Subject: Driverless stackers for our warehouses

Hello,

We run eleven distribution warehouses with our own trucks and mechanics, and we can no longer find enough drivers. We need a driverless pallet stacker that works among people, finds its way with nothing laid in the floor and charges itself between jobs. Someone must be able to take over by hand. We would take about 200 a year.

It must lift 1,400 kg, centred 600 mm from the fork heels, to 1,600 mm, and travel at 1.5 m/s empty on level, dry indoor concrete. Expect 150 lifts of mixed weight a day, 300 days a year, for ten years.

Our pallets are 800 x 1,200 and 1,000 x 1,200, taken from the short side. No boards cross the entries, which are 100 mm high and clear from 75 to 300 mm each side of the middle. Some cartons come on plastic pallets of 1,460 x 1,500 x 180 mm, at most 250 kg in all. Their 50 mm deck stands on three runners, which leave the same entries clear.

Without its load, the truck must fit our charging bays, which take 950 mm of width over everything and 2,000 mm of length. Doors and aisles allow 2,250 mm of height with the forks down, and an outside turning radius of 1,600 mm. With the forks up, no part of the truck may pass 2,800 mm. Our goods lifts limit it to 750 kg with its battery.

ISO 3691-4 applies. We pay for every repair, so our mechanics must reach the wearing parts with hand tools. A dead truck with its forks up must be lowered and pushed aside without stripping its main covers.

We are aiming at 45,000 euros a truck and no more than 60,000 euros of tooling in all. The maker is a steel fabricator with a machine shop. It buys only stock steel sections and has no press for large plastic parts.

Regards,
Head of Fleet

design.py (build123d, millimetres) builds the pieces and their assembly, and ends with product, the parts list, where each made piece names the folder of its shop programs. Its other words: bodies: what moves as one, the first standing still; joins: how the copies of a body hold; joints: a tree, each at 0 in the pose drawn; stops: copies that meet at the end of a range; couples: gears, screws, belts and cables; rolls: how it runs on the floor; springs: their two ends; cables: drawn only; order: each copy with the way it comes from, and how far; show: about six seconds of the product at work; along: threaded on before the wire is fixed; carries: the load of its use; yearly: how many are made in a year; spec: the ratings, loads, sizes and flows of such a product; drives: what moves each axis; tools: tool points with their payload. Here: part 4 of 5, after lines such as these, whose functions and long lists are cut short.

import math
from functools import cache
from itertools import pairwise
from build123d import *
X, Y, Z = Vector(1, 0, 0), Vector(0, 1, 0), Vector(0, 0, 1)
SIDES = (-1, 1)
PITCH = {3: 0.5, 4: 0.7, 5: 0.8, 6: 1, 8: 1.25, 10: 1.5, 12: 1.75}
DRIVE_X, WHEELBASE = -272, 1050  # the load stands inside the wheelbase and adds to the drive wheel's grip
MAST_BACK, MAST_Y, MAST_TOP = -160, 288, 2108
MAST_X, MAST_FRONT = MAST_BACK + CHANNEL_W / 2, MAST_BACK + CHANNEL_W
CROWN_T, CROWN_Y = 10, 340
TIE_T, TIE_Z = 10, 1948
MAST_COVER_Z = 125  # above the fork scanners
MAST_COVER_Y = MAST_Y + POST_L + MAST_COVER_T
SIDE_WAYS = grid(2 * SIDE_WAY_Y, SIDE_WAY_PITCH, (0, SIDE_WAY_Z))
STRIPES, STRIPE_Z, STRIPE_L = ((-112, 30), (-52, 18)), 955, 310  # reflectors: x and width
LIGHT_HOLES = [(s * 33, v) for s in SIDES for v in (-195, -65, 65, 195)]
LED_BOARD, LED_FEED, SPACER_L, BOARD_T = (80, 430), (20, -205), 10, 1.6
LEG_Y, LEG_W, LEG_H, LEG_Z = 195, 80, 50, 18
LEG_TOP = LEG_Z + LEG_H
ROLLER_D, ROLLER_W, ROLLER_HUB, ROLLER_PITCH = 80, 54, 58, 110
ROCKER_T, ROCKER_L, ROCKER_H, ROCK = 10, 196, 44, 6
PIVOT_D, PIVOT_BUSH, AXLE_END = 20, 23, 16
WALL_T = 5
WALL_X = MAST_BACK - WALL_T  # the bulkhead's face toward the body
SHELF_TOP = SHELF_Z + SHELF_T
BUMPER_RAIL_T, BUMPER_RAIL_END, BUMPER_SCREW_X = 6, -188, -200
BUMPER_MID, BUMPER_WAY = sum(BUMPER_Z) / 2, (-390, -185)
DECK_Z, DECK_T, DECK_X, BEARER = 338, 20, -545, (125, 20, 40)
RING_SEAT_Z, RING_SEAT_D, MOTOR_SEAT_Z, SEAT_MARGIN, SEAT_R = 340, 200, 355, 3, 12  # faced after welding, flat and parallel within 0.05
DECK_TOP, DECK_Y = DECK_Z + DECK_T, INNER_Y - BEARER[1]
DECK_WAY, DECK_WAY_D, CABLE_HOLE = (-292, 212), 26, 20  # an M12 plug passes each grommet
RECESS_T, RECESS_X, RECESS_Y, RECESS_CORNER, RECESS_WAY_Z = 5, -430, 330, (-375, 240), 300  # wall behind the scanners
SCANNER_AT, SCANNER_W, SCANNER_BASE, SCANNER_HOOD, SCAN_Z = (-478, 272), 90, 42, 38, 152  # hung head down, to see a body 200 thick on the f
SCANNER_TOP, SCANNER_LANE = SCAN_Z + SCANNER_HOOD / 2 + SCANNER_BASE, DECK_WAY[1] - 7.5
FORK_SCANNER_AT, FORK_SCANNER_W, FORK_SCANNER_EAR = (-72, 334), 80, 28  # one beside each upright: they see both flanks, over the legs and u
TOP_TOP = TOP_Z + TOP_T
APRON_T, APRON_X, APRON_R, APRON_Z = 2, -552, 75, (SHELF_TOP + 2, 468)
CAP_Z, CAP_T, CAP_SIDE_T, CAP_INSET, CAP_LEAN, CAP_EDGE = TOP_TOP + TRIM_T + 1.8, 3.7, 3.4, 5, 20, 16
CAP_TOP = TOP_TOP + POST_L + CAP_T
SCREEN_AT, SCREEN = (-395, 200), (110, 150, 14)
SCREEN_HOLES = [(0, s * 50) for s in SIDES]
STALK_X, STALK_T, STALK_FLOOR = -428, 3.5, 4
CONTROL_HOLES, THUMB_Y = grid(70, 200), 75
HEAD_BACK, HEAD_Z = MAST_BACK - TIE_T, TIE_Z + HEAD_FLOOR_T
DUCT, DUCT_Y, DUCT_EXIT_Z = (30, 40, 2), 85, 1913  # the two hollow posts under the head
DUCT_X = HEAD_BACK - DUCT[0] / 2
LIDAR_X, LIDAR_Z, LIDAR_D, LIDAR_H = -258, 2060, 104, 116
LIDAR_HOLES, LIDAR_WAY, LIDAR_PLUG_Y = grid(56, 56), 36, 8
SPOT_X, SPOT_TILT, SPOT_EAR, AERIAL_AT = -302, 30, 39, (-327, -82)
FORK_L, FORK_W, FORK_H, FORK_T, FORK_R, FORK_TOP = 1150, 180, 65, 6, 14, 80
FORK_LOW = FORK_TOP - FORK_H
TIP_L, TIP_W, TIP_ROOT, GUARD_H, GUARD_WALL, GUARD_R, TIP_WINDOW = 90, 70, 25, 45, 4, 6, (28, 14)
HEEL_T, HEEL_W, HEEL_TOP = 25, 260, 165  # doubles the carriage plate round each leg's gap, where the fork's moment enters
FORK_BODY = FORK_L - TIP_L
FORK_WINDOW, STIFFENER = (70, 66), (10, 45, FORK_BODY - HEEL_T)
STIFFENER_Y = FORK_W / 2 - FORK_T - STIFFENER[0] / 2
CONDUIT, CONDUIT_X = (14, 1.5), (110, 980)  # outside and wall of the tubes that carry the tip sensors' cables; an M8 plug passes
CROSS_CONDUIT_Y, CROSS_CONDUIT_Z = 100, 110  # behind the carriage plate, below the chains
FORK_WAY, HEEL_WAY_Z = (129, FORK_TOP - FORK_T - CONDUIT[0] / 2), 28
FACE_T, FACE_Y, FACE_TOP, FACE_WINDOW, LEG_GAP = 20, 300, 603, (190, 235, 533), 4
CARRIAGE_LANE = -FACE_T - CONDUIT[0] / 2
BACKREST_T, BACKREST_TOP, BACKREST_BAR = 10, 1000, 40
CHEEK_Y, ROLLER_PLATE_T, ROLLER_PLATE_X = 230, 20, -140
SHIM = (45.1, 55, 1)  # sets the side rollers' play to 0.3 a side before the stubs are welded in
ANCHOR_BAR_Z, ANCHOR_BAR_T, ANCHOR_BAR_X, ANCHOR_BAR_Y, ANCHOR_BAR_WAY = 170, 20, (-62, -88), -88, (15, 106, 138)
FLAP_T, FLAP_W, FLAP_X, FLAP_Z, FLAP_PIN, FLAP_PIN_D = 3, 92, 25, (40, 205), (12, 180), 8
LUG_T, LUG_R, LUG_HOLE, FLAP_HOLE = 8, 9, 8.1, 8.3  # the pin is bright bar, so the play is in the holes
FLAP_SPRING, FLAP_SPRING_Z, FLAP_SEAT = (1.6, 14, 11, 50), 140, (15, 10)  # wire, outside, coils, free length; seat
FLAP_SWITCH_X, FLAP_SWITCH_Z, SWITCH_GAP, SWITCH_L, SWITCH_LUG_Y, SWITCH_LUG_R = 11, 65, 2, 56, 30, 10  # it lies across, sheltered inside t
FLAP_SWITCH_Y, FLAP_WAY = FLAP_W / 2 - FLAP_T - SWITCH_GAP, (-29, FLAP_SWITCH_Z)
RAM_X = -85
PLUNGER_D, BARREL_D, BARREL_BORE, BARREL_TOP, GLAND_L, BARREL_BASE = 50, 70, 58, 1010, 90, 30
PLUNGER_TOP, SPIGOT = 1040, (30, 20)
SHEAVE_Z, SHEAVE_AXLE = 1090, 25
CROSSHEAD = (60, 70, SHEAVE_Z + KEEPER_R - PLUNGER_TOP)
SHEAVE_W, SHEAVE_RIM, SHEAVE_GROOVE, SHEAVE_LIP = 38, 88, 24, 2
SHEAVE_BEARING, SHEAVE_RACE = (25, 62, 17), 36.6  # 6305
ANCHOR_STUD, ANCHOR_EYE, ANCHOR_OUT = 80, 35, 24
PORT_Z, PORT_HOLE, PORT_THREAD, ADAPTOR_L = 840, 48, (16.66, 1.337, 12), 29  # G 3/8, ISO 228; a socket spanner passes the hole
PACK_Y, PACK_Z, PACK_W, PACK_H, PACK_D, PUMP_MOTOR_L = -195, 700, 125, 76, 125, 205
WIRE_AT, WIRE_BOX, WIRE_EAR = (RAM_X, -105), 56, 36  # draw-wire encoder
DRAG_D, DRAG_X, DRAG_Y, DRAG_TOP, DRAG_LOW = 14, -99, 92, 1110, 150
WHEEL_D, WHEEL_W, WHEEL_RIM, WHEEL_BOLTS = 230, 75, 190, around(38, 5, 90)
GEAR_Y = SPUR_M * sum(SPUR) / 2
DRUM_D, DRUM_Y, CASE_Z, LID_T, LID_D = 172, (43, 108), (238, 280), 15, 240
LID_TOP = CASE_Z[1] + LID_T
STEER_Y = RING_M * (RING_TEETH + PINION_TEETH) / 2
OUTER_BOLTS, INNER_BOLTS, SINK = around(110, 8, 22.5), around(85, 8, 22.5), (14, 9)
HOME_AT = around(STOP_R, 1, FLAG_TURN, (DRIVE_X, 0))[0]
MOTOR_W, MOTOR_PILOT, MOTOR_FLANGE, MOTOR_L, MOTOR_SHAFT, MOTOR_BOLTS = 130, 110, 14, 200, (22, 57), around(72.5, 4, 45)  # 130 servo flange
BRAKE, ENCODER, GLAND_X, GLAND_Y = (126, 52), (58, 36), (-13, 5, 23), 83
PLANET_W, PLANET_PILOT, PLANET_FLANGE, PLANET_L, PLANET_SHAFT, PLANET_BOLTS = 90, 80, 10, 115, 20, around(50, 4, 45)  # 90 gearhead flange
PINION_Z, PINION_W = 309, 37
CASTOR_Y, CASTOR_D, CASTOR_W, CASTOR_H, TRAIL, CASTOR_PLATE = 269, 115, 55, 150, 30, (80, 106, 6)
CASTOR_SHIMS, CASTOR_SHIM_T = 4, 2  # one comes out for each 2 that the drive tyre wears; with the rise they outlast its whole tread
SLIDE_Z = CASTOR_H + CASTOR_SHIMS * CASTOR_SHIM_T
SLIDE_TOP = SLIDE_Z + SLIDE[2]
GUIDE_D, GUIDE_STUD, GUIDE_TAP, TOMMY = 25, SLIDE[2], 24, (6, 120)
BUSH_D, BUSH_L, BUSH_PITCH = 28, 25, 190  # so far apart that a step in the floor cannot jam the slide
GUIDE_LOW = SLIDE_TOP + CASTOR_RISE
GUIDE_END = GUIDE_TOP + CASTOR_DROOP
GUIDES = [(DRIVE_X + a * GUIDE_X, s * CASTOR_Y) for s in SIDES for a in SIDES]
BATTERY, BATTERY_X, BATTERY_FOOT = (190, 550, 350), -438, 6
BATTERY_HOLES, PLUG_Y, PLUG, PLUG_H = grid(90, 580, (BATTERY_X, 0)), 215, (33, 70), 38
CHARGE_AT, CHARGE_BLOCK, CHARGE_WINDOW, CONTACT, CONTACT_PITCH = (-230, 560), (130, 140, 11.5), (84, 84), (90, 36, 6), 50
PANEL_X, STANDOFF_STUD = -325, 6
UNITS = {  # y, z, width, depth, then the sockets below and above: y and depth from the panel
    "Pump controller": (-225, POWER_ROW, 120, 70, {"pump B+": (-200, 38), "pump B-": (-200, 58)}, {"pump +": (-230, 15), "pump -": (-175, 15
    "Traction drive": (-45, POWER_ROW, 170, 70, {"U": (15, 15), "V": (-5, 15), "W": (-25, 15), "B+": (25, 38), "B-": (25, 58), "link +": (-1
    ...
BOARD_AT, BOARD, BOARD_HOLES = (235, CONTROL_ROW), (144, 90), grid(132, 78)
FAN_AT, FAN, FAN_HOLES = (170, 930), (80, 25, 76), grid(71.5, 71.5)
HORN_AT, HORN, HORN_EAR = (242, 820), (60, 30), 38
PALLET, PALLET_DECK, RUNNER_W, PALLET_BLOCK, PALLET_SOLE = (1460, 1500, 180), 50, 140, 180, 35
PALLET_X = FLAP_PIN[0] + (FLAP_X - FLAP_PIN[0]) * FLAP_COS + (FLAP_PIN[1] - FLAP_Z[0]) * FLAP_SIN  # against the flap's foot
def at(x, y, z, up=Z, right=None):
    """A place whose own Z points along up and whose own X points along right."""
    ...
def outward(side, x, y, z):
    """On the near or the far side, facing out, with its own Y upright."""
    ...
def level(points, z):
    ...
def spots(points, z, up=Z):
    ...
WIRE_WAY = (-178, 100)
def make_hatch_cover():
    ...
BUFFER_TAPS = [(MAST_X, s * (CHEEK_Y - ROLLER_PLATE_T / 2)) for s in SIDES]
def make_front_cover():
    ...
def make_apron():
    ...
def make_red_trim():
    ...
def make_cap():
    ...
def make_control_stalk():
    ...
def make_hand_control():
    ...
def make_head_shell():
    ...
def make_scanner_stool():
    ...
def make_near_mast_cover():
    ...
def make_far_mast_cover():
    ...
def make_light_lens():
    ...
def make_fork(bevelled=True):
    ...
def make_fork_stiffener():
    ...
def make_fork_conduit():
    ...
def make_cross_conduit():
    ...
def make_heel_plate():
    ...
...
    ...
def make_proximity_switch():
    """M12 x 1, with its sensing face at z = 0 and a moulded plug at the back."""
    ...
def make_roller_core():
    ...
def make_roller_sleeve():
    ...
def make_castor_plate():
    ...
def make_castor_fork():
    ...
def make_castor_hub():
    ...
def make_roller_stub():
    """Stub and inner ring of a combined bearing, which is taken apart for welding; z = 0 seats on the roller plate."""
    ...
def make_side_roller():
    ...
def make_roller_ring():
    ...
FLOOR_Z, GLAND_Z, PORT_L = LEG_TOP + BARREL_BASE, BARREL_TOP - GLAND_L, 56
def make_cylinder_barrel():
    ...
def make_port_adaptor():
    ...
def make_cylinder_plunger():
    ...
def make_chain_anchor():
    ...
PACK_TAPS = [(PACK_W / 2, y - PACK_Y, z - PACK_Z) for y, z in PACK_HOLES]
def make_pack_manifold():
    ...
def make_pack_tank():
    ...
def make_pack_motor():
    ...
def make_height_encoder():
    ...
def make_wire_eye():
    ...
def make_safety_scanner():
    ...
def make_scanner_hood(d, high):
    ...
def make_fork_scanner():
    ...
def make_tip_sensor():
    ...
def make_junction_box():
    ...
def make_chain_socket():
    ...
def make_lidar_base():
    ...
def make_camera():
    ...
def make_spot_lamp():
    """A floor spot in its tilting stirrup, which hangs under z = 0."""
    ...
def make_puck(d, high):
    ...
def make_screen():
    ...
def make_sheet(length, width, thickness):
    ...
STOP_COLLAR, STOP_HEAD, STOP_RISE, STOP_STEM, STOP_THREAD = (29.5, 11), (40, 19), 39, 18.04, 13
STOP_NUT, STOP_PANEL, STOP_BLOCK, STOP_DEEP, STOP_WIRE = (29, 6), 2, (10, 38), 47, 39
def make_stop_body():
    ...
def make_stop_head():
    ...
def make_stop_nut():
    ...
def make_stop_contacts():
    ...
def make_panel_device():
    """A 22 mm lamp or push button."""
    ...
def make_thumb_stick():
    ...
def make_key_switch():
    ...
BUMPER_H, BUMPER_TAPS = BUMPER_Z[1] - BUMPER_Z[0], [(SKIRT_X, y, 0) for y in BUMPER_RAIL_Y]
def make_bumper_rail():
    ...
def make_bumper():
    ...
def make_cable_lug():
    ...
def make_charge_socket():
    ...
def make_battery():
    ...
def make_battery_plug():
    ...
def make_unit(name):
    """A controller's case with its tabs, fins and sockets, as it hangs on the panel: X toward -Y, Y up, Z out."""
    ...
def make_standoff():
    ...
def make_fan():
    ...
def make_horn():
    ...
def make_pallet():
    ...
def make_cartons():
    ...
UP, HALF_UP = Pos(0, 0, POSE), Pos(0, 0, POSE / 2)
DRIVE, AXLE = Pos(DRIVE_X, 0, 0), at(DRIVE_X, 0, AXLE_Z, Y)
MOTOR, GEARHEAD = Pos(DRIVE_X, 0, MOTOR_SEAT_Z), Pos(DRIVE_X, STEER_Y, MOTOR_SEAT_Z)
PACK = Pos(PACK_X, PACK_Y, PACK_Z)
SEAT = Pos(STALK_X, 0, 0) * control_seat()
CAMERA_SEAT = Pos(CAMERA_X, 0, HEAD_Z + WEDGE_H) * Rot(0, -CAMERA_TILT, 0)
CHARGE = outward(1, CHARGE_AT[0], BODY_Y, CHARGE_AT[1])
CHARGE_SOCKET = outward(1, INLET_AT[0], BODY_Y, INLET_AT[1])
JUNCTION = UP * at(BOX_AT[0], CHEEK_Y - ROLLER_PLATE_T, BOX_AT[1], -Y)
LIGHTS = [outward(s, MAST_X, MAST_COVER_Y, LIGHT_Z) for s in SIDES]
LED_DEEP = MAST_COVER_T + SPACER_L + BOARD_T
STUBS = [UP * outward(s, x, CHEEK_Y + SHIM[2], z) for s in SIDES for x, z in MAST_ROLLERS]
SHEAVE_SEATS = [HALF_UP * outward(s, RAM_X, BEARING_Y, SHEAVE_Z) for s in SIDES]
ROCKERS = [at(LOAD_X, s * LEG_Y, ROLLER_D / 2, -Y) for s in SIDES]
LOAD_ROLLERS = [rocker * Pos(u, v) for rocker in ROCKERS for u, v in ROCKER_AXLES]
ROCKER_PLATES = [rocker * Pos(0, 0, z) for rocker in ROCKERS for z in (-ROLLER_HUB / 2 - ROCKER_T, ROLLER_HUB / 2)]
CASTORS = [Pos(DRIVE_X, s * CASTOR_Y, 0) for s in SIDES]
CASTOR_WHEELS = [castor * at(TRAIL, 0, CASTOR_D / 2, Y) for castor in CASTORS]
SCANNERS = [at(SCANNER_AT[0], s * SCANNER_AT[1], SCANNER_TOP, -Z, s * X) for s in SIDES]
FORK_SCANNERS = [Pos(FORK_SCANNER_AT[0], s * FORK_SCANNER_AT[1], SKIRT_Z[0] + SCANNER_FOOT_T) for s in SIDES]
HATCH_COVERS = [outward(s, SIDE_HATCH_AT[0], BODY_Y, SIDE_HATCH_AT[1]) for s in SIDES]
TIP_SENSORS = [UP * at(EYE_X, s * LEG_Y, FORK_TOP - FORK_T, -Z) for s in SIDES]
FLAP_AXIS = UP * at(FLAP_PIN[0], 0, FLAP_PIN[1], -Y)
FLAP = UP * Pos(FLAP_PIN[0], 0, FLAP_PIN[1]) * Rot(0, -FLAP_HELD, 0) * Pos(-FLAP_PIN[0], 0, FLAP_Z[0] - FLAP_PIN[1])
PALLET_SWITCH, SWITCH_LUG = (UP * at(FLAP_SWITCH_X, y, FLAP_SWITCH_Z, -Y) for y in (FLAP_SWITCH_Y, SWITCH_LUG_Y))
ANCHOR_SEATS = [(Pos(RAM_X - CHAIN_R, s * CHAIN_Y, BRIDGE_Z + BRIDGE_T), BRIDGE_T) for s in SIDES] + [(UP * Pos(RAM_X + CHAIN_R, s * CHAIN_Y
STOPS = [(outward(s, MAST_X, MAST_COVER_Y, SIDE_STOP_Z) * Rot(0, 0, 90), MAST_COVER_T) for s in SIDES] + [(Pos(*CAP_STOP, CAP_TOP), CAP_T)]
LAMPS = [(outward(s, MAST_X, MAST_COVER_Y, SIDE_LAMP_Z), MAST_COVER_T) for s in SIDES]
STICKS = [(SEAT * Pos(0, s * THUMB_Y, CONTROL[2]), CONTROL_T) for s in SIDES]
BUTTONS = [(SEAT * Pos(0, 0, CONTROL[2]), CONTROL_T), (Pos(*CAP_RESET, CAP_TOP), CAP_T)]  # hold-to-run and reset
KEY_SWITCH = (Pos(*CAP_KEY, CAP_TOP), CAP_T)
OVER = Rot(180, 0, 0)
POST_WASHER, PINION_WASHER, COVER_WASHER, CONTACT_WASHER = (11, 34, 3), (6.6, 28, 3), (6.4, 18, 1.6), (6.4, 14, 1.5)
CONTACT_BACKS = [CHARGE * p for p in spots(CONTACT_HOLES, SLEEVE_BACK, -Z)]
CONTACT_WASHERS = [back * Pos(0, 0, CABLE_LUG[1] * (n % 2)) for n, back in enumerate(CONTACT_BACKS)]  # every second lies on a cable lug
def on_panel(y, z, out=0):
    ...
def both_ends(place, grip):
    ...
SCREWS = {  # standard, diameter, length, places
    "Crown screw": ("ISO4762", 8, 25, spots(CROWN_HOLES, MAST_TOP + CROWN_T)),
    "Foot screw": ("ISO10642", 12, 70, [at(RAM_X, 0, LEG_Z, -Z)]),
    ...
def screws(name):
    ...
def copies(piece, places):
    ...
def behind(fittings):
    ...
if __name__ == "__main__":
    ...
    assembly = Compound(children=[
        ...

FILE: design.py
        *copies(make_buffer(), spots(BUFFER_TAPS, MAST_TOP)),  # Buffer
        make_front_cover(),  # Front cover-1
        Pos(0, 0, APRON_Z[0]) * make_apron(),  # Apron-1
        *copies(make_hatch_cover(), HATCH_COVERS),  # Hatch cover
        Pos(0, 0, BUMPER_MID) * make_bumper_rail(),  # Bumper rail-1

        Pos(0, 0, BUMPER_MID) * make_bumper(),  # Bumper-1
        Pos(0, 0, TOP_TOP) * make_red_trim(),  # Red trim-1
        Pos(0, 0, CAP_Z) * make_cap(),  # Cap-1
        Pos(STALK_X, 0, CAP_TOP) * make_control_stalk(),  # Control stalk-1
        SEAT * make_hand_control(),  # Hand control-1
        Pos(0, 0, HEAD_Z) * make_head_shell(),  # Head shell-1
        *copies(make_insert(), [SEAT * p for p in spots(CONTROL_HOLES, 0, -Z)]),  # Insert
        Pos(MAST_X, -MAST_COVER_Y, MAST_COVER_Z) * make_near_mast_cover(),  # Near mast cover-1
        Pos(MAST_X, MAST_COVER_Y, MAST_COVER_Z) * make_far_mast_cover(),  # Far mast cover-1
        *copies(make_light_lens(), LIGHTS),  # Light lens
        *copies(make_led_board(), [light * Pos(0, 0, -LED_DEEP) for light in LIGHTS]),  # LED board
        *copies(make_ring(3.2, 6, SPACER_L), [light * p for light in LIGHTS for p in spots(LIGHT_HOLES, BOARD_T - LED_DEEP)]),  # Light spacer
        *copies(make_sheet(STRIPES[0][1], STRIPE_L, 1), [outward(s, STRIPES[0][0], MAST_COVER_Y, STRIPE_Z) for s in SIDES]),  # Wide reflector
        *copies(make_sheet(STRIPES[1][1], STRIPE_L, 1), [outward(s, STRIPES[1][0], MAST_COVER_Y, STRIPE_Z) for s in SIDES]),  # Narrow reflector
        UP * at(-FACE_T, 0, 0, X) * make_carriage_plate(),  # Carriage plate-1
        UP * at(-BACKREST_T, 0, FACE_TOP, X) * make_backrest(),  # Backrest-1
        *copies(make_roller_plate(), [UP * at(0, y, 0, -Y) for y in (ROLLER_PLATE_T - CHEEK_Y, CHEEK_Y)]),  # Roller plate
        UP * Pos(0, 0, ANCHOR_BAR_Z) * make_anchor_bar(),  # Anchor bar-1
        *copies(make_heel_plate(), [UP * at(HEEL_T * (s < 0), s * LEG_Y, 0, s * X, s * Y) for s in SIDES]),  # Heel plate
        *copies(make_fork_conduit(), [UP * at(CONDUIT_X[0], s * FORK_WAY[0], FORK_WAY[1], X) for s in SIDES]),  # Fork conduit
        UP * at(CARRIAGE_LANE, -CROSS_CONDUIT_Y, CROSS_CONDUIT_Z, Y) * make_cross_conduit(),  # Cross conduit-1
        *copies(make_fork(), [UP * at(0, s * LEG_Y, FORK_TOP, X) for s in SIDES]),  # Fork
        *copies(make_fork_stiffener(), [UP * Pos(HEEL_T, s * LEG_Y + a * STIFFENER_Y, FORK_LOW + STIFFENER[1] / 2) for s in SIDES for a in SIDES]),  # Fork stiffener
        *copies(make_tip_plate(), [UP * Pos(FORK_BODY, s * LEG_Y, FORK_TOP - FORK_T) for s in SIDES]),  # Tip plate
        *copies(make_tip_guard(), [UP * Pos(FORK_BODY, s * LEG_Y, FORK_TOP - FORK_T - GUARD_H) for s in SIDES]),  # Tip guard
        *copies(make_flap_lug(), [FLAP_AXIS * Pos(0, 0, z) for z in (LUG_Y, -LUG_Y - LUG_T)]),  # Flap lug
        SWITCH_LUG * make_switch_lug(),  # Switch lug-1
        FLAP * make_pallet_flap(),  # Pallet flap-1
        FLAP * at(*FLAP_STUD, -X) * Pos(0, 0, FLAP_T) * make_nut(4),  # Flap nut-1
        FLAP_AXIS * make_flap_pin(),  # Flap pin-1
        *copies(make_circlip(FLAP_PIN_D), both_ends(FLAP_AXIS, FLAP_PIN_SIZE[1])),  # Flap circlip
        UP * at(-FLAP_SEAT[1], 0, FLAP_SPRING_Z, X) * make_flap_spring(),  # Flap spring-1
        PALLET_SWITCH * make_proximity_switch(),  # Pallet switch-1
        UP * at(0, *FLAP_WAY, -X) * make_grommet(CABLE_HOLE, FACE_T),  # Carriage grommet-1
        *copies(make_roller_stub(), STUBS),  # Roller stub
        *copies(make_roller_ring(), STUBS),  # Mast roller
        *copies(make_side_roller(), STUBS),  # Side roller
        *copies(make_ring(*SHIM), [stub * OVER for stub in STUBS]),  # Roller shim
        *copies(make_tip_sensor(), TIP_SENSORS),  # Tip sensor
        JUNCTION * make_junction_box(),  # Junction box-1
        UP * Pos(*WIRE_EYE, ANCHOR_BAR_Z) * make_wire_eye(),  # Wire eye-1
        Pos(RAM_X, 0, 0) * make_cylinder_barrel(),  # Cylinder barrel-1
        at(RAM_X - PORT_L, 0, PORT_Z, -X) * make_port_adaptor(),  # Port adaptor-1
        HALF_UP * Pos(RAM_X, 0, 0) * make_cylinder_plunger(),  # Cylinder plunger-1
        HALF_UP * Pos(RAM_X, 0, PLUNGER_TOP) * make_crosshead(),  # Crosshead-1
        HALF_UP * at(RAM_X, 0, SHEAVE_Z, Y) * make_sheave_axle(),  # Sheave axle-1
        HALF_UP * at(RAM_X, 0, SHEAVE_Z, -Y) * make_chain_keeper(),  # Chain keeper-1
        *copies(make_ring(SHEAVE_AXLE + 0.1, 32, BEARING_Y - CROSSHEAD[1] / 2), [seat * OVER for seat in SHEAVE_SEATS]),  # Sheave spacer
        *copies(make_sheave(), [seat * Pos(0, 0, -SHEAVE_LIP) for seat in SHEAVE_SEATS]),  # Sheave
        *copies(make_ring(SHEAVE_AXLE, SHEAVE_RACE, SHEAVE_BEARING[2]), [seat * Pos(0, 0, z) for seat in SHEAVE_SEATS for z in (0, SHEAVE_BEARING[2])]),  # Sheave inner ring
        *copies(make_ring(SHEAVE_RACE + 0.2, *SHEAVE_BEARING[1:]), [seat * Pos(0, 0, z) for seat in SHEAVE_SEATS for z in (0, SHEAVE_BEARING[2])]),  # Sheave outer ring
        *copies(make_circlip(SHEAVE_AXLE), [seat * Pos(0, 0, 2 * SHEAVE_BEARING[2]) for seat in SHEAVE_SEATS]),  # Sheave circlip
        *copies(make_chain_anchor(), [seat * Pos(0, 0, ANCHOR_OUT) for seat, _ in ANCHOR_SEATS]),  # Chain anchor
        *copies(make_nut(12), [seat for seat, _ in ANCHOR_SEATS]),  # Anchor lock nut
        *copies(make_nut(12), [place * OVER for place in behind(ANCHOR_SEATS)]),  # Anchor nut
        PACK * make_pack_manifold(),  # Pack manifold-1
        PACK * Pos(0, 0, -PACK_H / 2) * make_pack_tank(),  # Pack tank-1
        PACK * Pos(0, 0, PACK_H / 2) * make_pack_motor(),  # Pack motor-1
        Pos(*WIRE_AT, LEG_TOP) * make_height_encoder(),  # Height encoder-1
        at(WALL_X, DRAG_Y, DRAG_TOP, -X) * make_chain_socket(),  # Chain socket-1
        DRIVE * make_gear_housing(),  # Gear housing-1
        AXLE * Pos(0, 0, DRUM_Y[1]) * make_gear_cover(),  # Gear cover-1
        DRIVE * make_gear_lid(),  # Gear lid-1
        DRIVE * make_input_pinion(),  # Input pinion-1
        DRIVE * Pos(0, 0, INPUT_BEARING_Z) * make_bearing(35, 62, 14),  # Input bearing-1
        DRIVE * Pos(0, GEAR_Y, 0) * make_bevel_shaft(),  # Bevel shaft-1
        DRIVE * Pos(0, GEAR_Y, BEVEL_BEARING_Z[0]) * make_bearing(*LOWER_BEVEL_BEARING),  # Lower bevel bearing-1
        DRIVE * Pos(0, GEAR_Y, BEVEL_BEARING_Z[1]) * make_bearing(*UPPER_BEVEL_BEARING),  # Upper bevel bearing-1
        AXLE * make_wheel_shaft(),  # Wheel shaft-1
        AXLE * Pos(0, 0, WHEEL_BEARING_Y) * make_bearing(35, 72, 18.25),  # Wheel taper bearing-1
        AXLE * Pos(0, 0, COVER_BEARING_Y) * make_bearing(25, 52, 16.25),  # Cover taper bearing-1
        AXLE * Pos(0, 0, SEAL_Y) * make_lip_seal(35, 72, SEAL_W),  # Wheel seal-1
        AXLE * make_wheel_centre(),  # Wheel centre-1
        AXLE * make_tyre(WHEEL_D, WHEEL_RIM, WHEEL_W),  # Drive tyre-1
        DRIVE * Pos(0, 0, RING_SEAT_Z) * make_centring_ring(),  # Centring ring-1
        DRIVE * make_slewing_inner_ring(),  # Slewing inner ring-1
        DRIVE * make_slewing_outer_ring(),  # Slewing outer ring-1
        MOTOR * make_motor_case(),  # Motor case-1
        MOTOR * make_motor_stator(),  # Motor stator-1
        MOTOR * make_motor_rotor(),  # Motor rotor-1
        *copies(make_bearing(25, 52, 15), [MOTOR * Pos(0, 0, z) for z in MOTOR_BEARING_Z]),  # Motor bearing
        MOTOR * Pos(0, 0, MOTOR_L) * make_brake_magnet(),  # Brake magnet-1
        MOTOR * Pos(0, 0, MOTOR_L) * make_brake_disc(),  # Brake disc-1
        MOTOR * Pos(0, 0, MOTOR_L + BRAKE[1]) * make_encoder_case(),  # Encoder case-1
        MOTOR * Pos(0, 0, MOTOR_L + BRAKE[1]) * make_encoder_disc(),  # Encoder disc-1
        DRIVE * key_floor(MOTOR_SHAFT[0], MOTOR_KEY_Z) * make_key(MOTOR_KEY),  # Motor key-1
        GEARHEAD * make_steering_gearcase(),  # Steering gearcase-1
        *copies(make_bearing(*STEERING_BEARING), [GEARHEAD * Pos(0, 0, z) for z in STEERING_BEARING_Z]),  # Steering bearing
        GEARHEAD * make_steering_carrier(),  # Steering carrier-1
        GEARHEAD * make_steering_rotor(),  # Steering rotor-1
        GEARHEAD * make_steering_motor(),  # Steering motor-1
        DRIVE * Pos(0, STEER_Y, PINION_Z) * make_steering_pinion(),  # Steering pinion-1
        DRIVE * Pos(0, STEER_Y, 0) * key_floor(PLANET_SHAFT, PINION_KEY_Z) * make_key(PINION_KEY),  # Pinion key-1
        at(DRIVE_X, STEER_Y, PINION_Z, -Z) * make_ring(*PINION_WASHER),  # Pinion washer-1
        Pos(*HOME_AT, DECK_Z - SWITCH_GAP) * make_proximity_switch(),  # Home switch-1
        *copies(make_nut(12, SWITCH_NUT), [Pos(*HOME_AT, DECK_TOP), SWITCH_LUG * OVER]),  # Switch nut
        *copies(make_rocker_plate(), ROCKER_PLATES),  # Rocker plate
        *copies(make_ring(PIVOT_D, PIVOT_BUSH, ROCKER_T), ROCKER_PLATES),  # Rocker bush
        *copies(make_roller_axle(), LOAD_ROLLERS),  # Roller axle
        *copies(make_roller_sleeve(), LOAD_ROLLERS),  # Roller sleeve
        *copies(make_roller_core(), LOAD_ROLLERS),  # Roller core
        *copies(make_tyre(ROLLER_D, ROLLER_D - 16, ROLLER_W), LOAD_ROLLERS),  # Roller tyre
        *copies(make_pivot_pin(), ROCKERS),  # Pivot pin
        *copies(make_circlip(PIVOT_D), [end for rocker in ROCKERS for end in both_ends(rocker, PIVOT_SIZE[1])]),  # Pivot circlip
        *copies(make_castor_sleeve(), spots(GUIDES, 0)),  # Castor sleeve
        *copies(make_ring(GUIDE_D, BUSH_D, BUSH_L), spots(GUIDES, GUIDE_LOW) + spots(GUIDES, GUIDE_LOW + BUSH_PITCH)),  # Castor bush
        *copies(make_castor_slide(), [castor * Pos(0, 0, SLIDE_Z) for castor in CASTORS]),  # Castor slide
        *copies(make_castor_shim(), [castor * Pos(0, 0, SLIDE_Z - (n + 1) * CASTOR_SHIM_T) for castor in CASTORS for n in range(CASTOR_SHIMS)]),  # Castor shim
        *copies(make_castor_post(), spots(GUIDES, SLIDE_TOP)),  # Castor post
        *copies(make_castor_spring(), spots(GUIDES, SLIDE_TOP)),  # Castor spring
        *copies(make_ring(*POST_WASHER), spots(GUIDES, GUIDE_END)),  # Post washer
        *copies(make_castor_plate(), CASTORS),  # Castor plate
        *copies(make_castor_fork(), CASTORS),  # Castor fork
        *copies(make_castor_hub(), CASTOR_WHEELS),  # Castor hub
        *copies(make_tyre(CASTOR_D, CASTOR_D - 20, CASTOR_W), CASTOR_WHEELS),  # Castor tyre
        Pos(BATTERY_X, 0, DECK_TOP) * make_battery(),  # Battery-1
        Pos(BATTERY_X, PLUG_Y, DECK_TOP + BATTERY[2]) * make_battery_plug(),  # Battery plug-1
        CHARGE * make_charge_block(),  # Charge block-1
        *copies(make_charge_contact(), [CHARGE * Pos(0, s * CONTACT_PITCH / 2, CHARGE_BLOCK[2]) for s in SIDES]),  # Charge contact
        *copies(make_contact_sleeve(), [CHARGE * p for p in spots(CONTACT_HOLES, CHARGE_BLOCK[2])]),  # Contact sleeve
        *copies(make_cable_lug(), CONTACT_BACKS[1::2]),  # Cable lug
        *copies(make_ring(*CONTACT_WASHER), CONTACT_WASHERS),  # Contact washer
        *copies(make_nut(6), [washer * Pos(0, 0, CONTACT_WASHER[2]) for washer in CONTACT_WASHERS]),  # Contact nut
        CHARGE_SOCKET * make_charge_socket(),  # Charge socket-1
        at(PANEL_X, 0, 0, X) * make_electrical_panel(),  # Electrical panel-1
        on_panel(*UNITS["Pump controller"][:2]) * make_unit("Pump controller"),  # Pump controller-1
        on_panel(*UNITS["Traction drive"][:2]) * make_unit("Traction drive"),  # Traction drive-1
        on_panel(*UNITS["Steering drive"][:2]) * make_unit("Steering drive"),  # Steering drive-1
        on_panel(*UNITS["Main contactor"][:2]) * make_unit("Main contactor"),  # Main contactor-1
        on_panel(*UNITS["Main fuse"][:2]) * make_unit("Main fuse"),  # Main fuse-1
        on_panel(*UNITS["Vehicle controller"][:2]) * make_unit("Vehicle controller"),  # Vehicle controller-1
        on_panel(*UNITS["Ethernet switch"][:2]) * make_unit("Ethernet switch"),  # Ethernet switch-1
        on_panel(*UNITS["Safety controller"][:2]) * make_unit("Safety controller"),  # Safety controller-1
        on_panel(*UNITS["Converter"][:2]) * make_unit("Converter"),  # Converter-1
        on_panel(*BOARD_AT, SPACER_L) * make_output_board(),  # Output board-1
        *copies(make_standoff(), [on_panel(y, z) for y, z in BOARD_TAPS]),  # Standoff
        at(WALL_X, *FAN_AT, -X) * make_fan(),  # Fan-1
        at(WALL_X, *HORN_AT, -X) * make_horn(),  # Horn-1
        *copies(make_safety_scanner(), SCANNERS),  # Safety scanner
        *copies(make_scanner_hood(SCANNER_W - 4, SCANNER_HOOD), [scanner * Pos(0, 0, SCANNER_BASE) for scanner in SCANNERS]),  # Safety scanner hood
        *copies(make_fork_scanner(), FORK_SCANNERS),  # Fork scanner
        *copies(make_scanner_hood(FORK_SCANNER_W - 4, SCANNER_HOOD), [scanner * Pos(0, 0, SCANNER_BASE) for scanner in FORK_SCANNERS]),  # Fork scanner hood
        at(LIDAR_X, 0, HEAD_Z, X) * make_scanner_stool(),  # Scanner stool-1
        Pos(LIDAR_X, 0, LIDAR_Z) * make_lidar_base(),  # Lidar base-1
        Pos(LIDAR_X, 0, LIDAR_Z + 58) * make_scanner_hood(LIDAR_D - 4, LIDAR_H - 58),  # Lidar hood-1
        CAMERA_SEAT * make_camera(),  # Camera-1
        Pos(SPOT_X, 0, TIE_Z) * make_spot_lamp(),  # Spot lamp-1
        Pos(*AERIAL_AT, HEAD_Z) * make_puck(36, 15),  # Aerial-1
        Pos(*SCREEN_AT, CAP_TOP) * make_screen(),  # Screen-1
        Pos(*SCREEN_AT, CAP_TOP + SCREEN[2] - 1) * make_sheet(SCREEN[0] - 20, SCREEN[1] - 20, 1),  # Screen glass-1
        *copies(make_stop_body(), [place for place, _ in STOPS]),  # Stop body
        *copies(make_stop_head(), [place for place, _ in STOPS]),  # Stop head
        *copies(make_stop_nut(), [place * Pos(0, 0, STOP_PANEL) for place in behind(STOPS)]),  # Stop nut
        *copies(make_stop_contacts(), [place for place, _ in STOPS]),  # Stop contacts
        *copies(make_panel_device(), [place for place, _ in LAMPS]),  # Side lamp
        *copies(make_thumb_stick(), [place for place, _ in STICKS]),  # Thumb stick
        *copies(make_panel_device(), [place for place, _ in BUTTONS]),  # Push button
        KEY_SWITCH[0] * make_key_switch(),  # Key switch-1
        *copies(make_ring(22, 29, 5), [place * OVER for place in behind([*LAMPS, *STICKS, *BUTTONS, KEY_SWITCH])]),  # Panel nut
        *copies(make_ring(*COVER_WASHER), behind([(place, COVER_WASHER[2]) for name in ("Head screw", "Cap screw", "Cover screw", "Mast screen screw") for place in SCREWS[name][3]])),  # Cover washer
        *copies(make_grommet(CABLE_HOLE, DUCT[2]), [at(DUCT_X - DUCT[0] / 2, s * DUCT_Y, DUCT_EXIT_Z, X) for s in SIDES]),  # Post grommet
        *copies(make_grommet(DECK_WAY_D, DECK_T), [at(DECK_WAY[0], s * DECK_WAY[1], DECK_TOP, -Z) for s in SIDES]),  # Deck grommet
        *copies(make_grommet(CABLE_HOLE, WALL_T), [at(*BUMPER_WAY, SHELF_TOP, -Z), *[at(RECESS_X, s * SCANNER_LANE, RECESS_WAY_Z, X) for s in SIDES], *[at(WALL_X, *way, X) for way in (WIRE_WAY, *SIDE_WAYS)]]),  # Plate grommet
        *screws("Crown screw"),  # Crown screw
        *screws("Foot screw"),  # Foot screw
        *screws("Ring screw"),  # Ring screw
        *screws("Deck screw"),  # Deck screw
        *screws("Motor screw"),  # Motor screw
        *screws("Gearhead screw"),  # Gearhead screw
        *screws("Pinion screw"),  # Pinion screw
        *screws("Steering stop"),  # Steering stop
        *screws("Wheel screw"),  # Wheel screw
        *screws("Castor screw"),  # Castor screw
        *screws("Post screw"),  # Post screw
        *screws("Crosshead screw"),  # Crosshead screw
        *screws("Keeper screw"),  # Keeper screw
        *screws("Pivot screw"),  # Pivot screw
        *screws("Pack screw"),  # Pack screw
        *screws("Encoder screw"),  # Encoder screw
        *screws("Battery screw"),  # Battery screw
        *screws("Panel screw"),  # Panel screw
        *screws("Unit screw"),  # Unit screw
        *screws("Board screw"),  # Board screw
        *screws("Fan screw"),  # Fan screw
        *screws("Horn screw"),  # Horn screw
        *screws("Scanner screw"),  # Scanner screw
        *screws("Skirt screw"),  # Skirt screw
        *screws("Hatch screw"),  # Hatch screw
        *screws("Mast screen screw"),  # Mast screen screw
        *screws("Bumper screw"),  # Bumper screw
        *screws("Bumper rail screw"),  # Bumper rail screw
        *screws("Apron screw"),  # Apron screw
        *screws("Cover screw"),  # Cover screw
        *screws("Mast cover screw"),  # Mast cover screw
        *screws("Trim screw"),  # Trim screw
        *screws("Cap screw"),  # Cap screw
        *screws("Stalk screw"),  # Stalk screw
        *screws("Control screw"),  # Control screw
        *screws("Screen screw"),  # Screen screw
        *screws("Head screw"),  # Head screw
        *screws("Stool screw"),  # Stool screw
        *screws("Lidar screw"),  # Lidar screw
        *screws("Camera screw"),  # Camera screw
        *screws("Spot screw"),  # Spot screw
        *screws("Light screw"),  # Light screw
        *screws("Box screw"),  # Box screw
        *screws("Fork scanner screw"),  # Fork scanner screw
        *screws("Tip screw"),  # Tip screw
        *screws("Flap screw"),  # Flap screw
        *screws("Charge screw"),  # Charge screw
        *screws("Socket screw"),  # Socket screw
        *screws("Contact screw"),  # Contact screw
        UP * Pos(PALLET_X, 0, FORK_TOP) * make_pallet(),  # Pallet-1
        UP * Pos(PALLET_X, 0, FORK_TOP + PALLET_DECK) * make_cartons(),  # Cartons-1
    ])


# ======== The product

BLACK, ZINC, STEEL = "#1f2022 paint", "zinc steel", "steel"
S235, S355, DC01, C45, CRMO = "mild steel S235", "structural steel S355", "steel DC01", "steel C45", "alloy steel 42CrMo4"

MADE = {
    **dict.fromkeys(("Cylinder beam", "Leg", "Leg cheek", "Inner cheek", "Upright", "Bulkhead", "Mast crossmember", "Anchor bridge", "Deck", "Carriage plate", "Roller plate", "Anchor bar", "Fork", "Fork stiffener", "Tip plate", "Heel plate", "Mast foot", "Backrest"), (S355, BLACK)),
    **dict.fromkeys(("Mast tie", "Skirt", "Shelf", "Recess wall", "Cover rail", "Panel bar", "Top deck", "Head post", "Head floor", "Head pillar", "Deck bearer", "Cover post", "Crown", "Arch guard", "Fork conduit", "Tip guard", "Flap lug", "Near side plate", "Far side plate", "Skirt lug", "Scanner post", "Scanner foot", "Cross conduit", "Camera wedge", "Switch lug"), (S235, BLACK)),
    **dict.fromkeys(("Apron", "Hatch cover", "Near mast cover", "Far mast cover"), ("aluminium 5052-H32", BLACK)),
    **dict.fromkeys(("Rocker plate", "Castor slide"), (S355, ZINC)),
    **dict.fromkeys(("Castor sleeve", "Centring ring"), (S355, "blackened steel")),
    **dict.fromkeys(("Scanner stool", "Pallet flap", "Chain keeper", "Castor shim"), (DC01, ZINC)),
    **dict.fromkeys(("Crosshead", "Sheave", "Castor post", "Flap pin"), (C45, "blackened steel")),
    **dict.fromkeys(("Sheave axle", "Roller axle", "Pivot pin", "Steering pinion"), (CRMO, "blackened steel")),
    **dict.fromkeys(("Castor spring", "Flap spring"), ("spring steel", "blackened steel")),
    **dict.fromkeys(("Output board", "LED board"), ("FR4", "green plastic")),
    "Front cover": ("ABS", "#a9adb6 paint"),
    "Cap": ("ABS", "#303236 plastic"),
    "Red trim": ("ABS", "#a82436 plastic"),
    "Hand control": ("ABS", "#c23a4c plastic"),
    "Control stalk": ("PA6-GF30", "#1f2022 plastic"),
    "Head shell": ("ABS", "#1f2022 plastic"),
    "Light lens": ("acrylic", "#62f57e plastic"),
    "Mast screen": ("PC", "clear"),
    "Electrical panel": ("aluminium 5052-H32", "aluminium"),
    "Charge block": ("acetal (POM)", "black plastic"),
    **dict.fromkeys(("Charge contact", "Contact sleeve"), ("copper", "copper")),
}


def thread(d, start, way, length, male=False, pitch=None):
    return {"male": male, "d": d, "pitch": pitch or PITCH[d], "from": list(start), "to": list(Vector(start) + way * length)}


def tapped(d, length, starts, way=Z):
    return [thread(d, start, way, length) for start in starts]


def bought(name, material, finish, grams, threads=None, **more):
    return {"bought": name, "material": material, "finish": finish, "grams": grams, **({"threads": threads} if threads else {}), **more}


GEARBOX = "AGV wheel gearbox 24:1, spur and bevel stage, oil bath, 400 N m"
TRACTION = "permanent-magnet servo motor 24 V 2.7 kW, 7.96 N m, 3250 rpm, with load-dependent 8 to 16 N m spring brake, hand release and two-channel safety encoder"
GEARMOTOR = "servo motor 24 V 400 W, 1.27 N m, with two-channel absolute encoder and planetary gearbox 80:1"
SLEWING = "sealed slewing ring bearing 145 x 255 x 45 with pilot recesses, external gear module 2.5, 100 teeth"
CYLINDER = "hydraulic plunger cylinder 50 x 760, 200 bar, G 3/8 with burst valve"
POWER_PACK = "hydraulic power pack 24 V 3 kW, 2.7 cc gear pump, 4 L tank, relief and check valve, seat valve with hand lowering, pressure-compensated proportional lowering valve, pressure sensor and pilot port"
DRIVE_WHEEL, LOAD_ROLLER = "polyurethane drive wheel 230 x 75, five holes", "polyurethane load roller 80 x 54 with two ball bearings 6204, 600 kg"
CASTOR, COMBINED = "swivel castor 115 x 55 polyurethane, 400 kg", "combined mast roller bearing 4.058, 88.4 mm, weld-in stub"
SHEAVE_BALLS = "sealed ball bearing 6305, 25 x 62 x 17, 11.6 kN static"
STOP = "emergency stop button 22 mm, 40 mm head, twist release, 2 NC"
CONTACT_EDGE = "safety contact edge 44 x 50, 1.4 m, ISO 13856-2, hollow profile on a curved rail, trips within 5 mm, 30 mm overtravel"

SAFETY_SCANNER, SMALL_SCANNER, LIDAR = "safety laser scanner 24 V 4 W, 275 degrees", "compact safety laser scanner 24 V 4 W, 275 degrees", "navigation laser scanner 24 V 10 W, 360 degrees"
UNIT_LOAD = "unit load: 36 cartons on a plastic pallet 1460 x 1500 with three runners"
SCREEN_UNIT, PROXIMITY = "touch screen 5 inch 24 V 4 W", "inductive proximity switch M12 x 1, 24 V, flush, range 4 mm"
IRON, PU, ALU, GREY, DARK = "cast iron", "polyurethane", "aluminium", "#6c7178 paint", "black plastic"

BOUGHT = {
    "Gear housing": bought(GEARBOX, IRON, GREY, 9500),
    "Gear cover": bought(GEARBOX, IRON, GREY, 1100),
    "Gear lid": bought(GEARBOX, IRON, GREY, 5500, tapped(8, LID_T, level(OUTER_BOLTS, LID_TOP), -Z)),
    "Input pinion": bought(GEARBOX, STEEL, STEEL, 500),
    "Bevel shaft": bought(GEARBOX, STEEL, STEEL, 2400),
    "Wheel shaft": bought(GEARBOX, STEEL, STEEL, 2900, tapped(10, FLANGE_Y[1] - FLANGE_Y[0], level(WHEEL_BOLTS, FLANGE_Y[0]))),
    "Input bearing": bought(GEARBOX, STEEL, STEEL, 155),  # 6007
    "Lower bevel bearing": bought(GEARBOX, STEEL, STEEL, 125),  # 30204
    "Upper bevel bearing": bought(GEARBOX, STEEL, STEEL, 100),  # 32004
    "Wheel taper bearing": bought(GEARBOX, STEEL, STEEL, 320),  # 30207
    "Cover taper bearing": bought(GEARBOX, STEEL, STEEL, 150),  # 30205
    "Wheel seal": bought(GEARBOX, "rubber NBR", "black rubber", 35),
    "Wheel centre": bought(DRIVE_WHEEL, IRON, GREY, 5500),
    "Drive tyre": bought(DRIVE_WHEEL, PU, "#b5502a plastic", 1200),
    "Slewing inner ring": bought(SLEWING, STEEL, STEEL, 4400, tapped(8, 25, level(INNER_BOLTS, RING_SEAT_Z), -Z)),
    "Slewing outer ring": bought(SLEWING, STEEL, STEEL, 5100),
    "Motor case": bought(TRACTION, ALU, "black paint", 2700),
    "Motor stator": bought(TRACTION, "electrical steel and copper", "copper", 6000),
    "Motor rotor": bought(TRACTION, STEEL, STEEL, 4200),
    "Motor bearing": bought(TRACTION, STEEL, STEEL, 130),  # 6205
    "Brake magnet": bought(TRACTION, STEEL, ZINC, 3000),
    "Brake disc": bought(TRACTION, STEEL, "dark grey", 230),
    "Encoder case": bought(TRACTION, ALU, DARK, 140),
    "Encoder disc": bought(TRACTION, ALU, ALU, 15),
    "Motor key": bought("parallel key DIN6885 A 6 x 6 x 28, steel C45", C45, STEEL, 8),
    "Steering gearcase": bought(GEARMOTOR, STEEL, ALU, 2500),
    "Steering bearing": bought(GEARMOTOR, STEEL, STEEL, 150),  # 30205
    "Steering carrier": bought(GEARMOTOR, STEEL, STEEL, 1100, tapped(6, 16, [(0, 0, PINION_Z + 1 - MOTOR_SEAT_Z)])),
    "Steering rotor": bought(GEARMOTOR, STEEL, STEEL, 550),
    "Steering motor": bought(GEARMOTOR, ALU, "black paint", 1300),
    "Pinion key": bought("parallel key DIN6885 A 6 x 6 x 32, steel C45", C45, STEEL, 9),
    "Pinion washer": bought("shaft end washer 6.6 x 28 x 3", STEEL, ZINC, 14),
    "Home switch": bought(PROXIMITY, "brass", "nickel", 35, [thread(12, (0, 0, 0), Z, 42, True, 1)]),
    "Pallet switch": bought(PROXIMITY, "brass", "nickel", 35, [thread(12, (0, 0, 0), Z, 42, True, 1)]),
    "Switch nut": bought("sensor lock nut M12 x 1, 17 x 4", "brass", "nickel", 4, [thread(12, (0, 0, 0), Z, SWITCH_NUT[1], False, 1)]),
    "Cylinder barrel": bought(CYLINDER, STEEL, BLACK, 10400, tapped(12, BARREL_BASE - 6, [(0, 0, LEG_TOP)]) + [thread(PORT_THREAD[0], (-PORT_L, 0, PORT_Z), X, PORT_THREAD[2] + 2, False, PORT_THREAD[1])]),
    "Port adaptor": bought("straight hydraulic adaptor G 3/8, 400 bar", STEEL, ZINC, 60, [thread(PORT_THREAD[0], (0, 0, 0), -Z, PORT_THREAD[2], True, PORT_THREAD[1])]),
    "Cylinder plunger": bought(CYLINDER, "steel, hard chromed", "chrome", 15000),
    "Pack manifold": bought(POWER_PACK, ALU, ALU, 5200, tapped(10, 20, PACK_TAPS, -X)),
    "Pack tank": bought(POWER_PACK, "HDPE, filled with oil", "white plastic", 3700),
    "Pack motor": bought(POWER_PACK, STEEL, "black paint", 10200),
    "Chain anchor": bought("leaf chain anchor bolt M12 for BL444", STEEL, "blackened steel", 160, [thread(12, (0, 0, 0), -Z, ANCHOR_STUD, True)]),
    "Anchor nut": {"bought": "ISO4032 M12"},
    "Anchor lock nut": {"bought": "ISO4032 M12"},
    "Contact nut": {"bought": "ISO4032 M6"},
    "Contact washer": bought("conical spring washer DIN 6796 M6, 6.4 x 14 x 1.5", "spring steel", ZINC, 1.4),
    "Cable lug": bought("tubular cable lug 16 mm2, M6, angled 90 degrees, tinned", "copper", "nickel", 10),
    "Charge socket": bought("panel charging socket, two poles, 24 V 80 A, keyed, with dust cap", "PC", DARK, 140),
    "Flap nut": {"bought": "ISO4032 M4"},
    "Sheave inner ring": bought(SHEAVE_BALLS, STEEL, STEEL, 70),
    "Sheave outer ring": bought(SHEAVE_BALLS, STEEL, STEEL, 160),
    "Sheave spacer": bought("spacer ring 25 x 32 x 3", STEEL, STEEL, 7),
    "Buffer": bought("rubber buffer 20 x 10 with stud M6 x 10", "rubber NR", "black rubber", 9, [thread(6, (0, 0, 0), Z, CROWN_T, True)]),
    "Roller shim": bought("shim ring DIN 988 45 x 55 x 1", STEEL, STEEL, 6),
    "Sheave circlip": bought("shaft circlip DIN 471 25 x 1.2, groove 23.9 x 1.3", "spring steel", "blackened steel", 1.8),
    "Pivot circlip": bought("shaft circlip DIN 471 20 x 1.2, groove 19 x 1.3", "spring steel", "blackened steel", 1.3),
    "Flap circlip": bought("shaft circlip DIN 471 8 x 0.8, groove 7.6 x 0.9", "spring steel", "blackened steel", 0.2, flexible=True),
    "Roller stub": bought(COMBINED, STEEL, STEEL, 700),
    "Side roller": bought(COMBINED, STEEL, STEEL, 200),
    "Mast roller": bought(COMBINED, STEEL, STEEL, 800),
    "Rocker bush": bought("wrapped composite bush 20 x 23 x 10", "steel with bronze and PTFE lining", "bronze", 8),
    "Castor bush": bought("wrapped composite bush 25 x 28 x 25", "steel with bronze and PTFE lining", "bronze", 24),
    "Roller sleeve": bought(LOAD_ROLLER, STEEL, STEEL, 110),
    "Roller core": bought(LOAD_ROLLER, STEEL, STEEL, 900),
    "Roller tyre": bought(LOAD_ROLLER, PU, "#b5502a plastic", 120),
    "Castor plate": bought(CASTOR, STEEL, ZINC, 700),
    "Castor fork": bought(CASTOR, STEEL, ZINC, 1000),
    "Castor hub": bought(CASTOR, IRON, GREY, 1700),
    "Castor tyre": bought(CASTOR, PU, "#b5502a plastic", 220),
    "Post washer": bought("extra large washer ISO 7094 M10, 11 x 34 x 3", STEEL, ZINC, 19),
    "Cover washer": bought("large washer ISO 7093 M6, 6.4 x 18 x 1.6", STEEL, ZINC, 2.8),
    **{f"{name} grommet": bought(f"push-in cable grommet for a {hole} mm hole in {sheet} mm sheet", "rubber EPDM", "black rubber", grams) for name, hole, sheet, grams in (("Post", CABLE_HOLE, DUCT[2], 1.5), ("Plate", CABLE_HOLE, WALL_T, 2), ("Deck", DECK_WAY_D, DECK_T, 5), ("Carriage", CABLE_HOLE, FACE_T, 4))},
    "Battery": bought("lithium iron phosphate battery 24 V 200 Ah, 400 A peak, steel case, with protection board, thermistors, CAN, keyed isolating contactor, a fused docking port with relay and a fused charger port that wakes it", STEEL, "#2b4a78 paint", 58000),
    "Battery plug": bought("battery plug, two poles, 350 A, keyed", "PC", "red plastic", 400),
    "Main fuse": bought("fuse box 24 V, 300 A main fuse, a 40 A and two 10 A fuses and a minus bar", "PA6", DARK, 400),
    "Main contactor": bought("DC contactor 350 A with mirror contact, coil 24 V 12 W", "PA6", DARK, 800),
    "Traction drive": bought("servo drive 24 V, 120 A rated, 250 A peak, CANopen, safe torque off", ALU, ALU, 2000),
    "Steering drive": bought("servo drive 24 V, 25 A rated, 50 A peak, CANopen, safe torque off", ALU, ALU, 600),
    "Pump controller": bought("pump motor controller 24 V 250 A, CANopen, safe torque off, with a current driver for the lowering valve and an input for the pressure sensor", ALU, ALU, 1400),
    "Vehicle controller": bought("vehicle navigation controller 24 V 30 W with Wi-Fi, CAN and Ethernet", ALU, "#3a3f46 paint", 1800),
    "Safety controller": bought("safety controller 24 V 8 W, two channels, PL d, with a plus- and a minus-switching 4 A output that it reads back, speed and ramp monitor, field switching and Ethernet", "PC", "yellow plastic", 600),
    "Ethernet switch": bought("Ethernet switch 24 V 3 W, five ports", ALU, "#2b4a78 paint", 300),
    "Converter": bought("isolated DC converter 24 V to 24 V, 150 W", ALU, ALU, 600),
    "Standoff": bought("hexagon standoff M3 x 10, male-female, brass", "brass", "brass", 2, [thread(3, (0, 0, 0), -Z, STANDOFF_STUD, True), thread(3, (0, 0, SPACER_L), -Z, 7)]),
    "Light spacer": bought("nylon spacer sleeve 3.2 x 6 x 10", "PA6", "white plastic", 0.3),
    "Insert": {"bought": "INSERT M4x8"},
    "Fan": bought("ribbed-frame cooling fan 80 x 25, 24 V 2.4 W", "PBT", DARK, 74),
    "Horn": bought("voice and tone sounder 24 V 5 W", "ABS", DARK, 120),
    "Safety scanner": bought(SAFETY_SCANNER, ALU, "#2a2b2e paint", 550),
    "Safety scanner hood": bought(SAFETY_SCANNER, "PC", DARK, 120),
    "Fork scanner": bought(SMALL_SCANNER, ALU, "#2a2b2e paint", 450, tapped(5, 12, [(s * FORK_SCANNER_EAR, 0, 0) for s in SIDES])),
    "Fork scanner hood": bought(SMALL_SCANNER, "PC", DARK, 100),
    "Lidar base": bought(LIDAR, ALU, "#4a4d53 paint", 650, tapped(5, 12, level(LIDAR_HOLES, 0))),
    "Lidar hood": bought(LIDAR, "PC", DARK, 150),
    "Camera": bought("3D obstacle camera 24 V 6 W, view 90 x 60 degrees", ALU, ALU, 250),
    "Spot lamp": bought("LED floor spot lamp 24 V 6 W with tilting stirrup", ALU, "black paint", 220),
    "Aerial": bought("self-adhesive Wi-Fi puck aerial", "ABS", DARK, 30),
    "Screen": bought(SCREEN_UNIT, "ABS", DARK, 280, tapped(4, 9, level(SCREEN_HOLES, 0))),
    "Screen glass": bought(SCREEN_UNIT, "glass", "#1d3b3a plastic", 30),
    "Height encoder": bought("draw-wire encoder 2 m, 24 V, two channels, CANopen Safety", ALU, ALU, 350),
    "Wire eye": bought("draw-wire end fitting M5", STEEL, STEEL, 6, [thread(5, (0, 0, 0), Z, 10, True)]),
    "Tip sensor": bought("photoelectric distance sensor 24 V", "ABS", "#2b4a78 plastic", 40),
    "Junction box": bought("CAN input box 24 V, three ports", "PA6", DARK, 180),
    "Chain socket": bought("bulkhead connector M20 x 1.5, keyed, eight poles", "brass", "nickel", 60, [thread(20, (0, 0, 0), -Z, WALL_T + 1, True, 1.5)]),
    "Stop body": bought(STOP, "PA6", DARK, 14, [thread(22, (0, 0, -0.5), -Z, STOP_THREAD - 0.5, True, 1.5)]),
    "Stop head": bought(STOP, "PA6", "#c8202e plastic", 14),
    "Stop nut": bought(STOP, "PA6", "grey plastic", 4, [thread(22, (0, 0, -STOP_PANEL), -Z, STOP_NUT[1], False, 1.5)]),
    "Stop contacts": bought(STOP, "PA6", "grey plastic", 28),
    "Side lamp": bought("signal lamp 22 mm, LED, 24 V, red", "PC", "#c8202e plastic", 18, [thread(22, (0, 0, 0), -Z, 20, True, 1.5)]),
    "Thumb stick": bought("proportional thumb stick 22 mm, 24 V, two axes, spring return", "PA6", "#c9ccd1 plastic", 30, [thread(22, (0, 0, 0), -Z, 20, True, 1.5)]),
    "Push button": bought("push button 22 mm, 24 V, two contacts", "PA6", "#c9ccd1 plastic", 22, [thread(22, (0, 0, 0), -Z, 20, True, 1.5)]),
    "Key switch": bought("key switch 22 mm, 24 V, three positions: off, automatic, manual", "PA6", DARK, 45, [thread(22, (0, 0, 0), -Z, 20, True, 1.5)]),
    "Panel nut": bought("panel ring nut M22 x 1.5", "PA6", DARK, 2, [thread(22, (0, 0, 0), Z, 5, False, 1.5)]),
    "Bumper": bought(CONTACT_EDGE, "rubber EPDM", "#34363a rubber", 1500),
    "Bumper rail": bought(CONTACT_EDGE, ALU, "black paint", 980, tapped(5, BUMPER_RAIL_T, BUMPER_TAPS, -X)),
    "Wide reflector": bought("self-adhesive reflector strip 30 x 310", "acrylic", "white plastic", 11),
    "Narrow reflector": bought("self-adhesive reflector strip 18 x 310", "acrylic", "white plastic", 7),
    "Pallet": bought(UNIT_LOAD, "HDPE", "#a4a8b2 plastic", 32000, prop=True),
    "Cartons": bought(UNIT_LOAD, "card", "#cfa877 paint", 180000, prop=True),
}


def each(name, last, first=1):
    return [f"{name}-{k}" for k in range(first, last + 1)]


def one(*names):
    return [f"{name}-1" for name in names]


def share(name, k, count):
    """The k-th set of count copies."""
    return each(name, k * count, (k - 1) * count + 1)


def all_screws(*names):
    return [copy for name in names for copy in each(name, len(SCREWS[name][3]))]


def joined(kind, pieces, *others):
    return [[piece, other, kind] for piece in pieces for other in others]


def paired(kind, pieces, others):
    return [[piece, other, kind] for piece, other in zip(pieces, others)]


def put(pieces, way=None, travel=0):
    return {"put": pieces, **({"from": list(way), "travel": travel} if way else {})}


def fitted(name, steps, way, travel):
    return [{"group": name, "steps": steps}, put([f"@{name}"], way, travel)]


def screwed(name, only=None, reach=2):
    """A step for each direction from which these screws are driven; reach: how deep they sit."""
    length, places = SCREWS[name][2:]
    ways = {}
    for copy, place in zip(all_screws(name), places):
        if only is None or copy in only:
            ways.setdefault(tuple(round(v, 4) for v in place.z_axis.direction), []).append(copy)
    return [put(group, way, length + reach) for way, group in ways.items()]


def hinge(name, on, place, axis, **more):
    return {"name": name, "type": "hinge", "on": on, "moves": name, "at": list(place.position), "axis": list(axis), **more}


def slide(name, on, moves, place, span, axis=Z, **more):
    return {"name": name, "type": "slide", "on": on, "moves": moves, "at": list(place.position), "axis": list(axis), "range": span, **more}


PAIR = ((1, -1), (2, 1))  # copy number and side
FOUR = (1, 2, 3, 4)
GEARBOX_PARTS, TRACTION_PARTS, GEARMOTOR_PARTS = ([f"{name}-{k}" for name, piece in BOUGHT.items() if piece["bought"] == unit for k in ((1, 2) if name in ("Motor bearing", "Steering bearing") else (1,))] for unit in (GEARBOX, TRACTION, GEARMOTOR))
TURNING = one("Input pinion", "Bevel shaft", "Wheel shaft")

bodies = {
    "frame": one("Bulkhead"),
    "steering": [part for part in GEARBOX_PARTS if part not in TURNING] + one("Slewing outer ring") + all_screws("Ring screw"),
    "traction": one("Wheel shaft", "Wheel centre", "Drive tyre") + all_screws("Wheel screw"),
    "bevel shaft": one("Bevel shaft"),
    "traction rotor": one("Input pinion", "Motor rotor", "Motor key", "Brake disc", "Encoder disc"),
    "steering pinion": one("Steering carrier", "Steering pinion", "Pinion key", "Pinion washer", "Pinion screw"),
    "steering rotor": one("Steering rotor"),
    "carriage": one("Carriage plate", "Backrest", "Anchor bar", "Flap pin", "Flap spring", "Switch lug", "Pallet switch", "Carriage grommet", "Cross conduit", "Junction box", "Wire eye") + ["Switch nut-2"]
    + [copy for name in ("Roller plate", "Heel plate", "Fork", "Fork conduit", "Tip plate", "Tip guard", "Flap lug", "Flap circlip", "Tip sensor") for copy in each(name, 2)]
    + [copy for name in ("Fork stiffener", "Roller stub", "Side roller", "Roller shim") for copy in each(name, 4)]
    + [copy for name in ("Chain anchor", "Anchor nut", "Anchor lock nut") for copy in each(name, 4, 3)]
    + all_screws("Box screw", "Tip screw"),
    "flap": one("Pallet flap", "Flap screw", "Flap nut"),
    "pallet": one("Pallet", "Cartons"),
    "ram": one("Cylinder plunger", "Crosshead", "Sheave axle", "Chain keeper") + each("Sheave spacer", 2) + each("Sheave inner ring", 4) + each("Sheave circlip", 2) + all_screws("Crosshead screw", "Keeper screw"),
    **{f"sheave {k}": [f"Sheave-{k}", *share("Sheave outer ring", k, 2)] for k, _ in PAIR},
    **{f"mast roller {k}": [f"Mast roller-{k}"] for k in FOUR},
    **{f"rocker {k}": [copy for name in ("Rocker plate", "Rocker bush", "Roller axle", "Roller sleeve") for copy in share(name, k, 2)] for k, _ in PAIR},
    **{f"load roller {k}": [f"Roller core-{k}", f"Roller tyre-{k}"] for k in FOUR},
    **{f"castor slide {k}": [f"Castor slide-{k}", f"Castor plate-{k}", *share("Castor shim", k, CASTOR_SHIMS), *share("Castor screw", k, 4), *(copy for name in ("Castor post", "Post washer", "Post screw") for copy in share(name, k, 2))] for k, _ in PAIR},
    **{f"castor swivel {k}": [f"Castor fork-{k}"] for k, _ in PAIR},
    **{f"castor wheel {k}": [f"Castor hub-{k}", f"Castor tyre-{k}"] for k, _ in PAIR},
}

joins = [  # MAG welds: all round on legs, cheeks, mast feet, crossmember, heel plates, fork roots and roller stubs, stitched on the long seams
    *joined("weld", each("Leg", 2), "Cylinder beam-1"),
    *[join for name in ("Leg cheek", "Inner cheek") for join in paired("weld", each(name, 2), each("Leg", 2))],
    *paired("weld", each("Leg cheek", 2), each("Upright", 2)),
    *joined("weld", each("Inner cheek", 2), "Cylinder beam-1"),
    *paired("weld", each("Upright", 2), each("Leg", 2)),
    *[join for name in ("Upright", "Leg") for join in paired("weld", each("Mast foot", 2), each(name, 2))],
    *joined("weld", each("Upright", 2), "Mast tie-1", "Mast crossmember-1", "Bulkhead-1"),
    ["Anchor bridge-1", "Mast crossmember-1", "weld"],
    *paired("weld", each("Scanner foot", 2), each("Upright", 2)),
    *joined("weld", each("Arch guard", 2) + each("Scanner foot", 2), "Bulkhead-1"),
    *joined("weld", one("Mast crossmember", "Shelf", "Deck", "Near side plate", "Far side plate", "Top deck") + each("Skirt lug", 4, 3), "Bulkhead-1"),
    *joined("weld", one("Recess wall") + each("Skirt lug", 4) + each("Scanner post", 4), "Shelf-1"),
    *joined("weld", one("Shelf", "Top deck"), "Near side plate-1", "Far side plate-1"),
    *joined("weld", each("Deck bearer", 2), "Deck-1"),
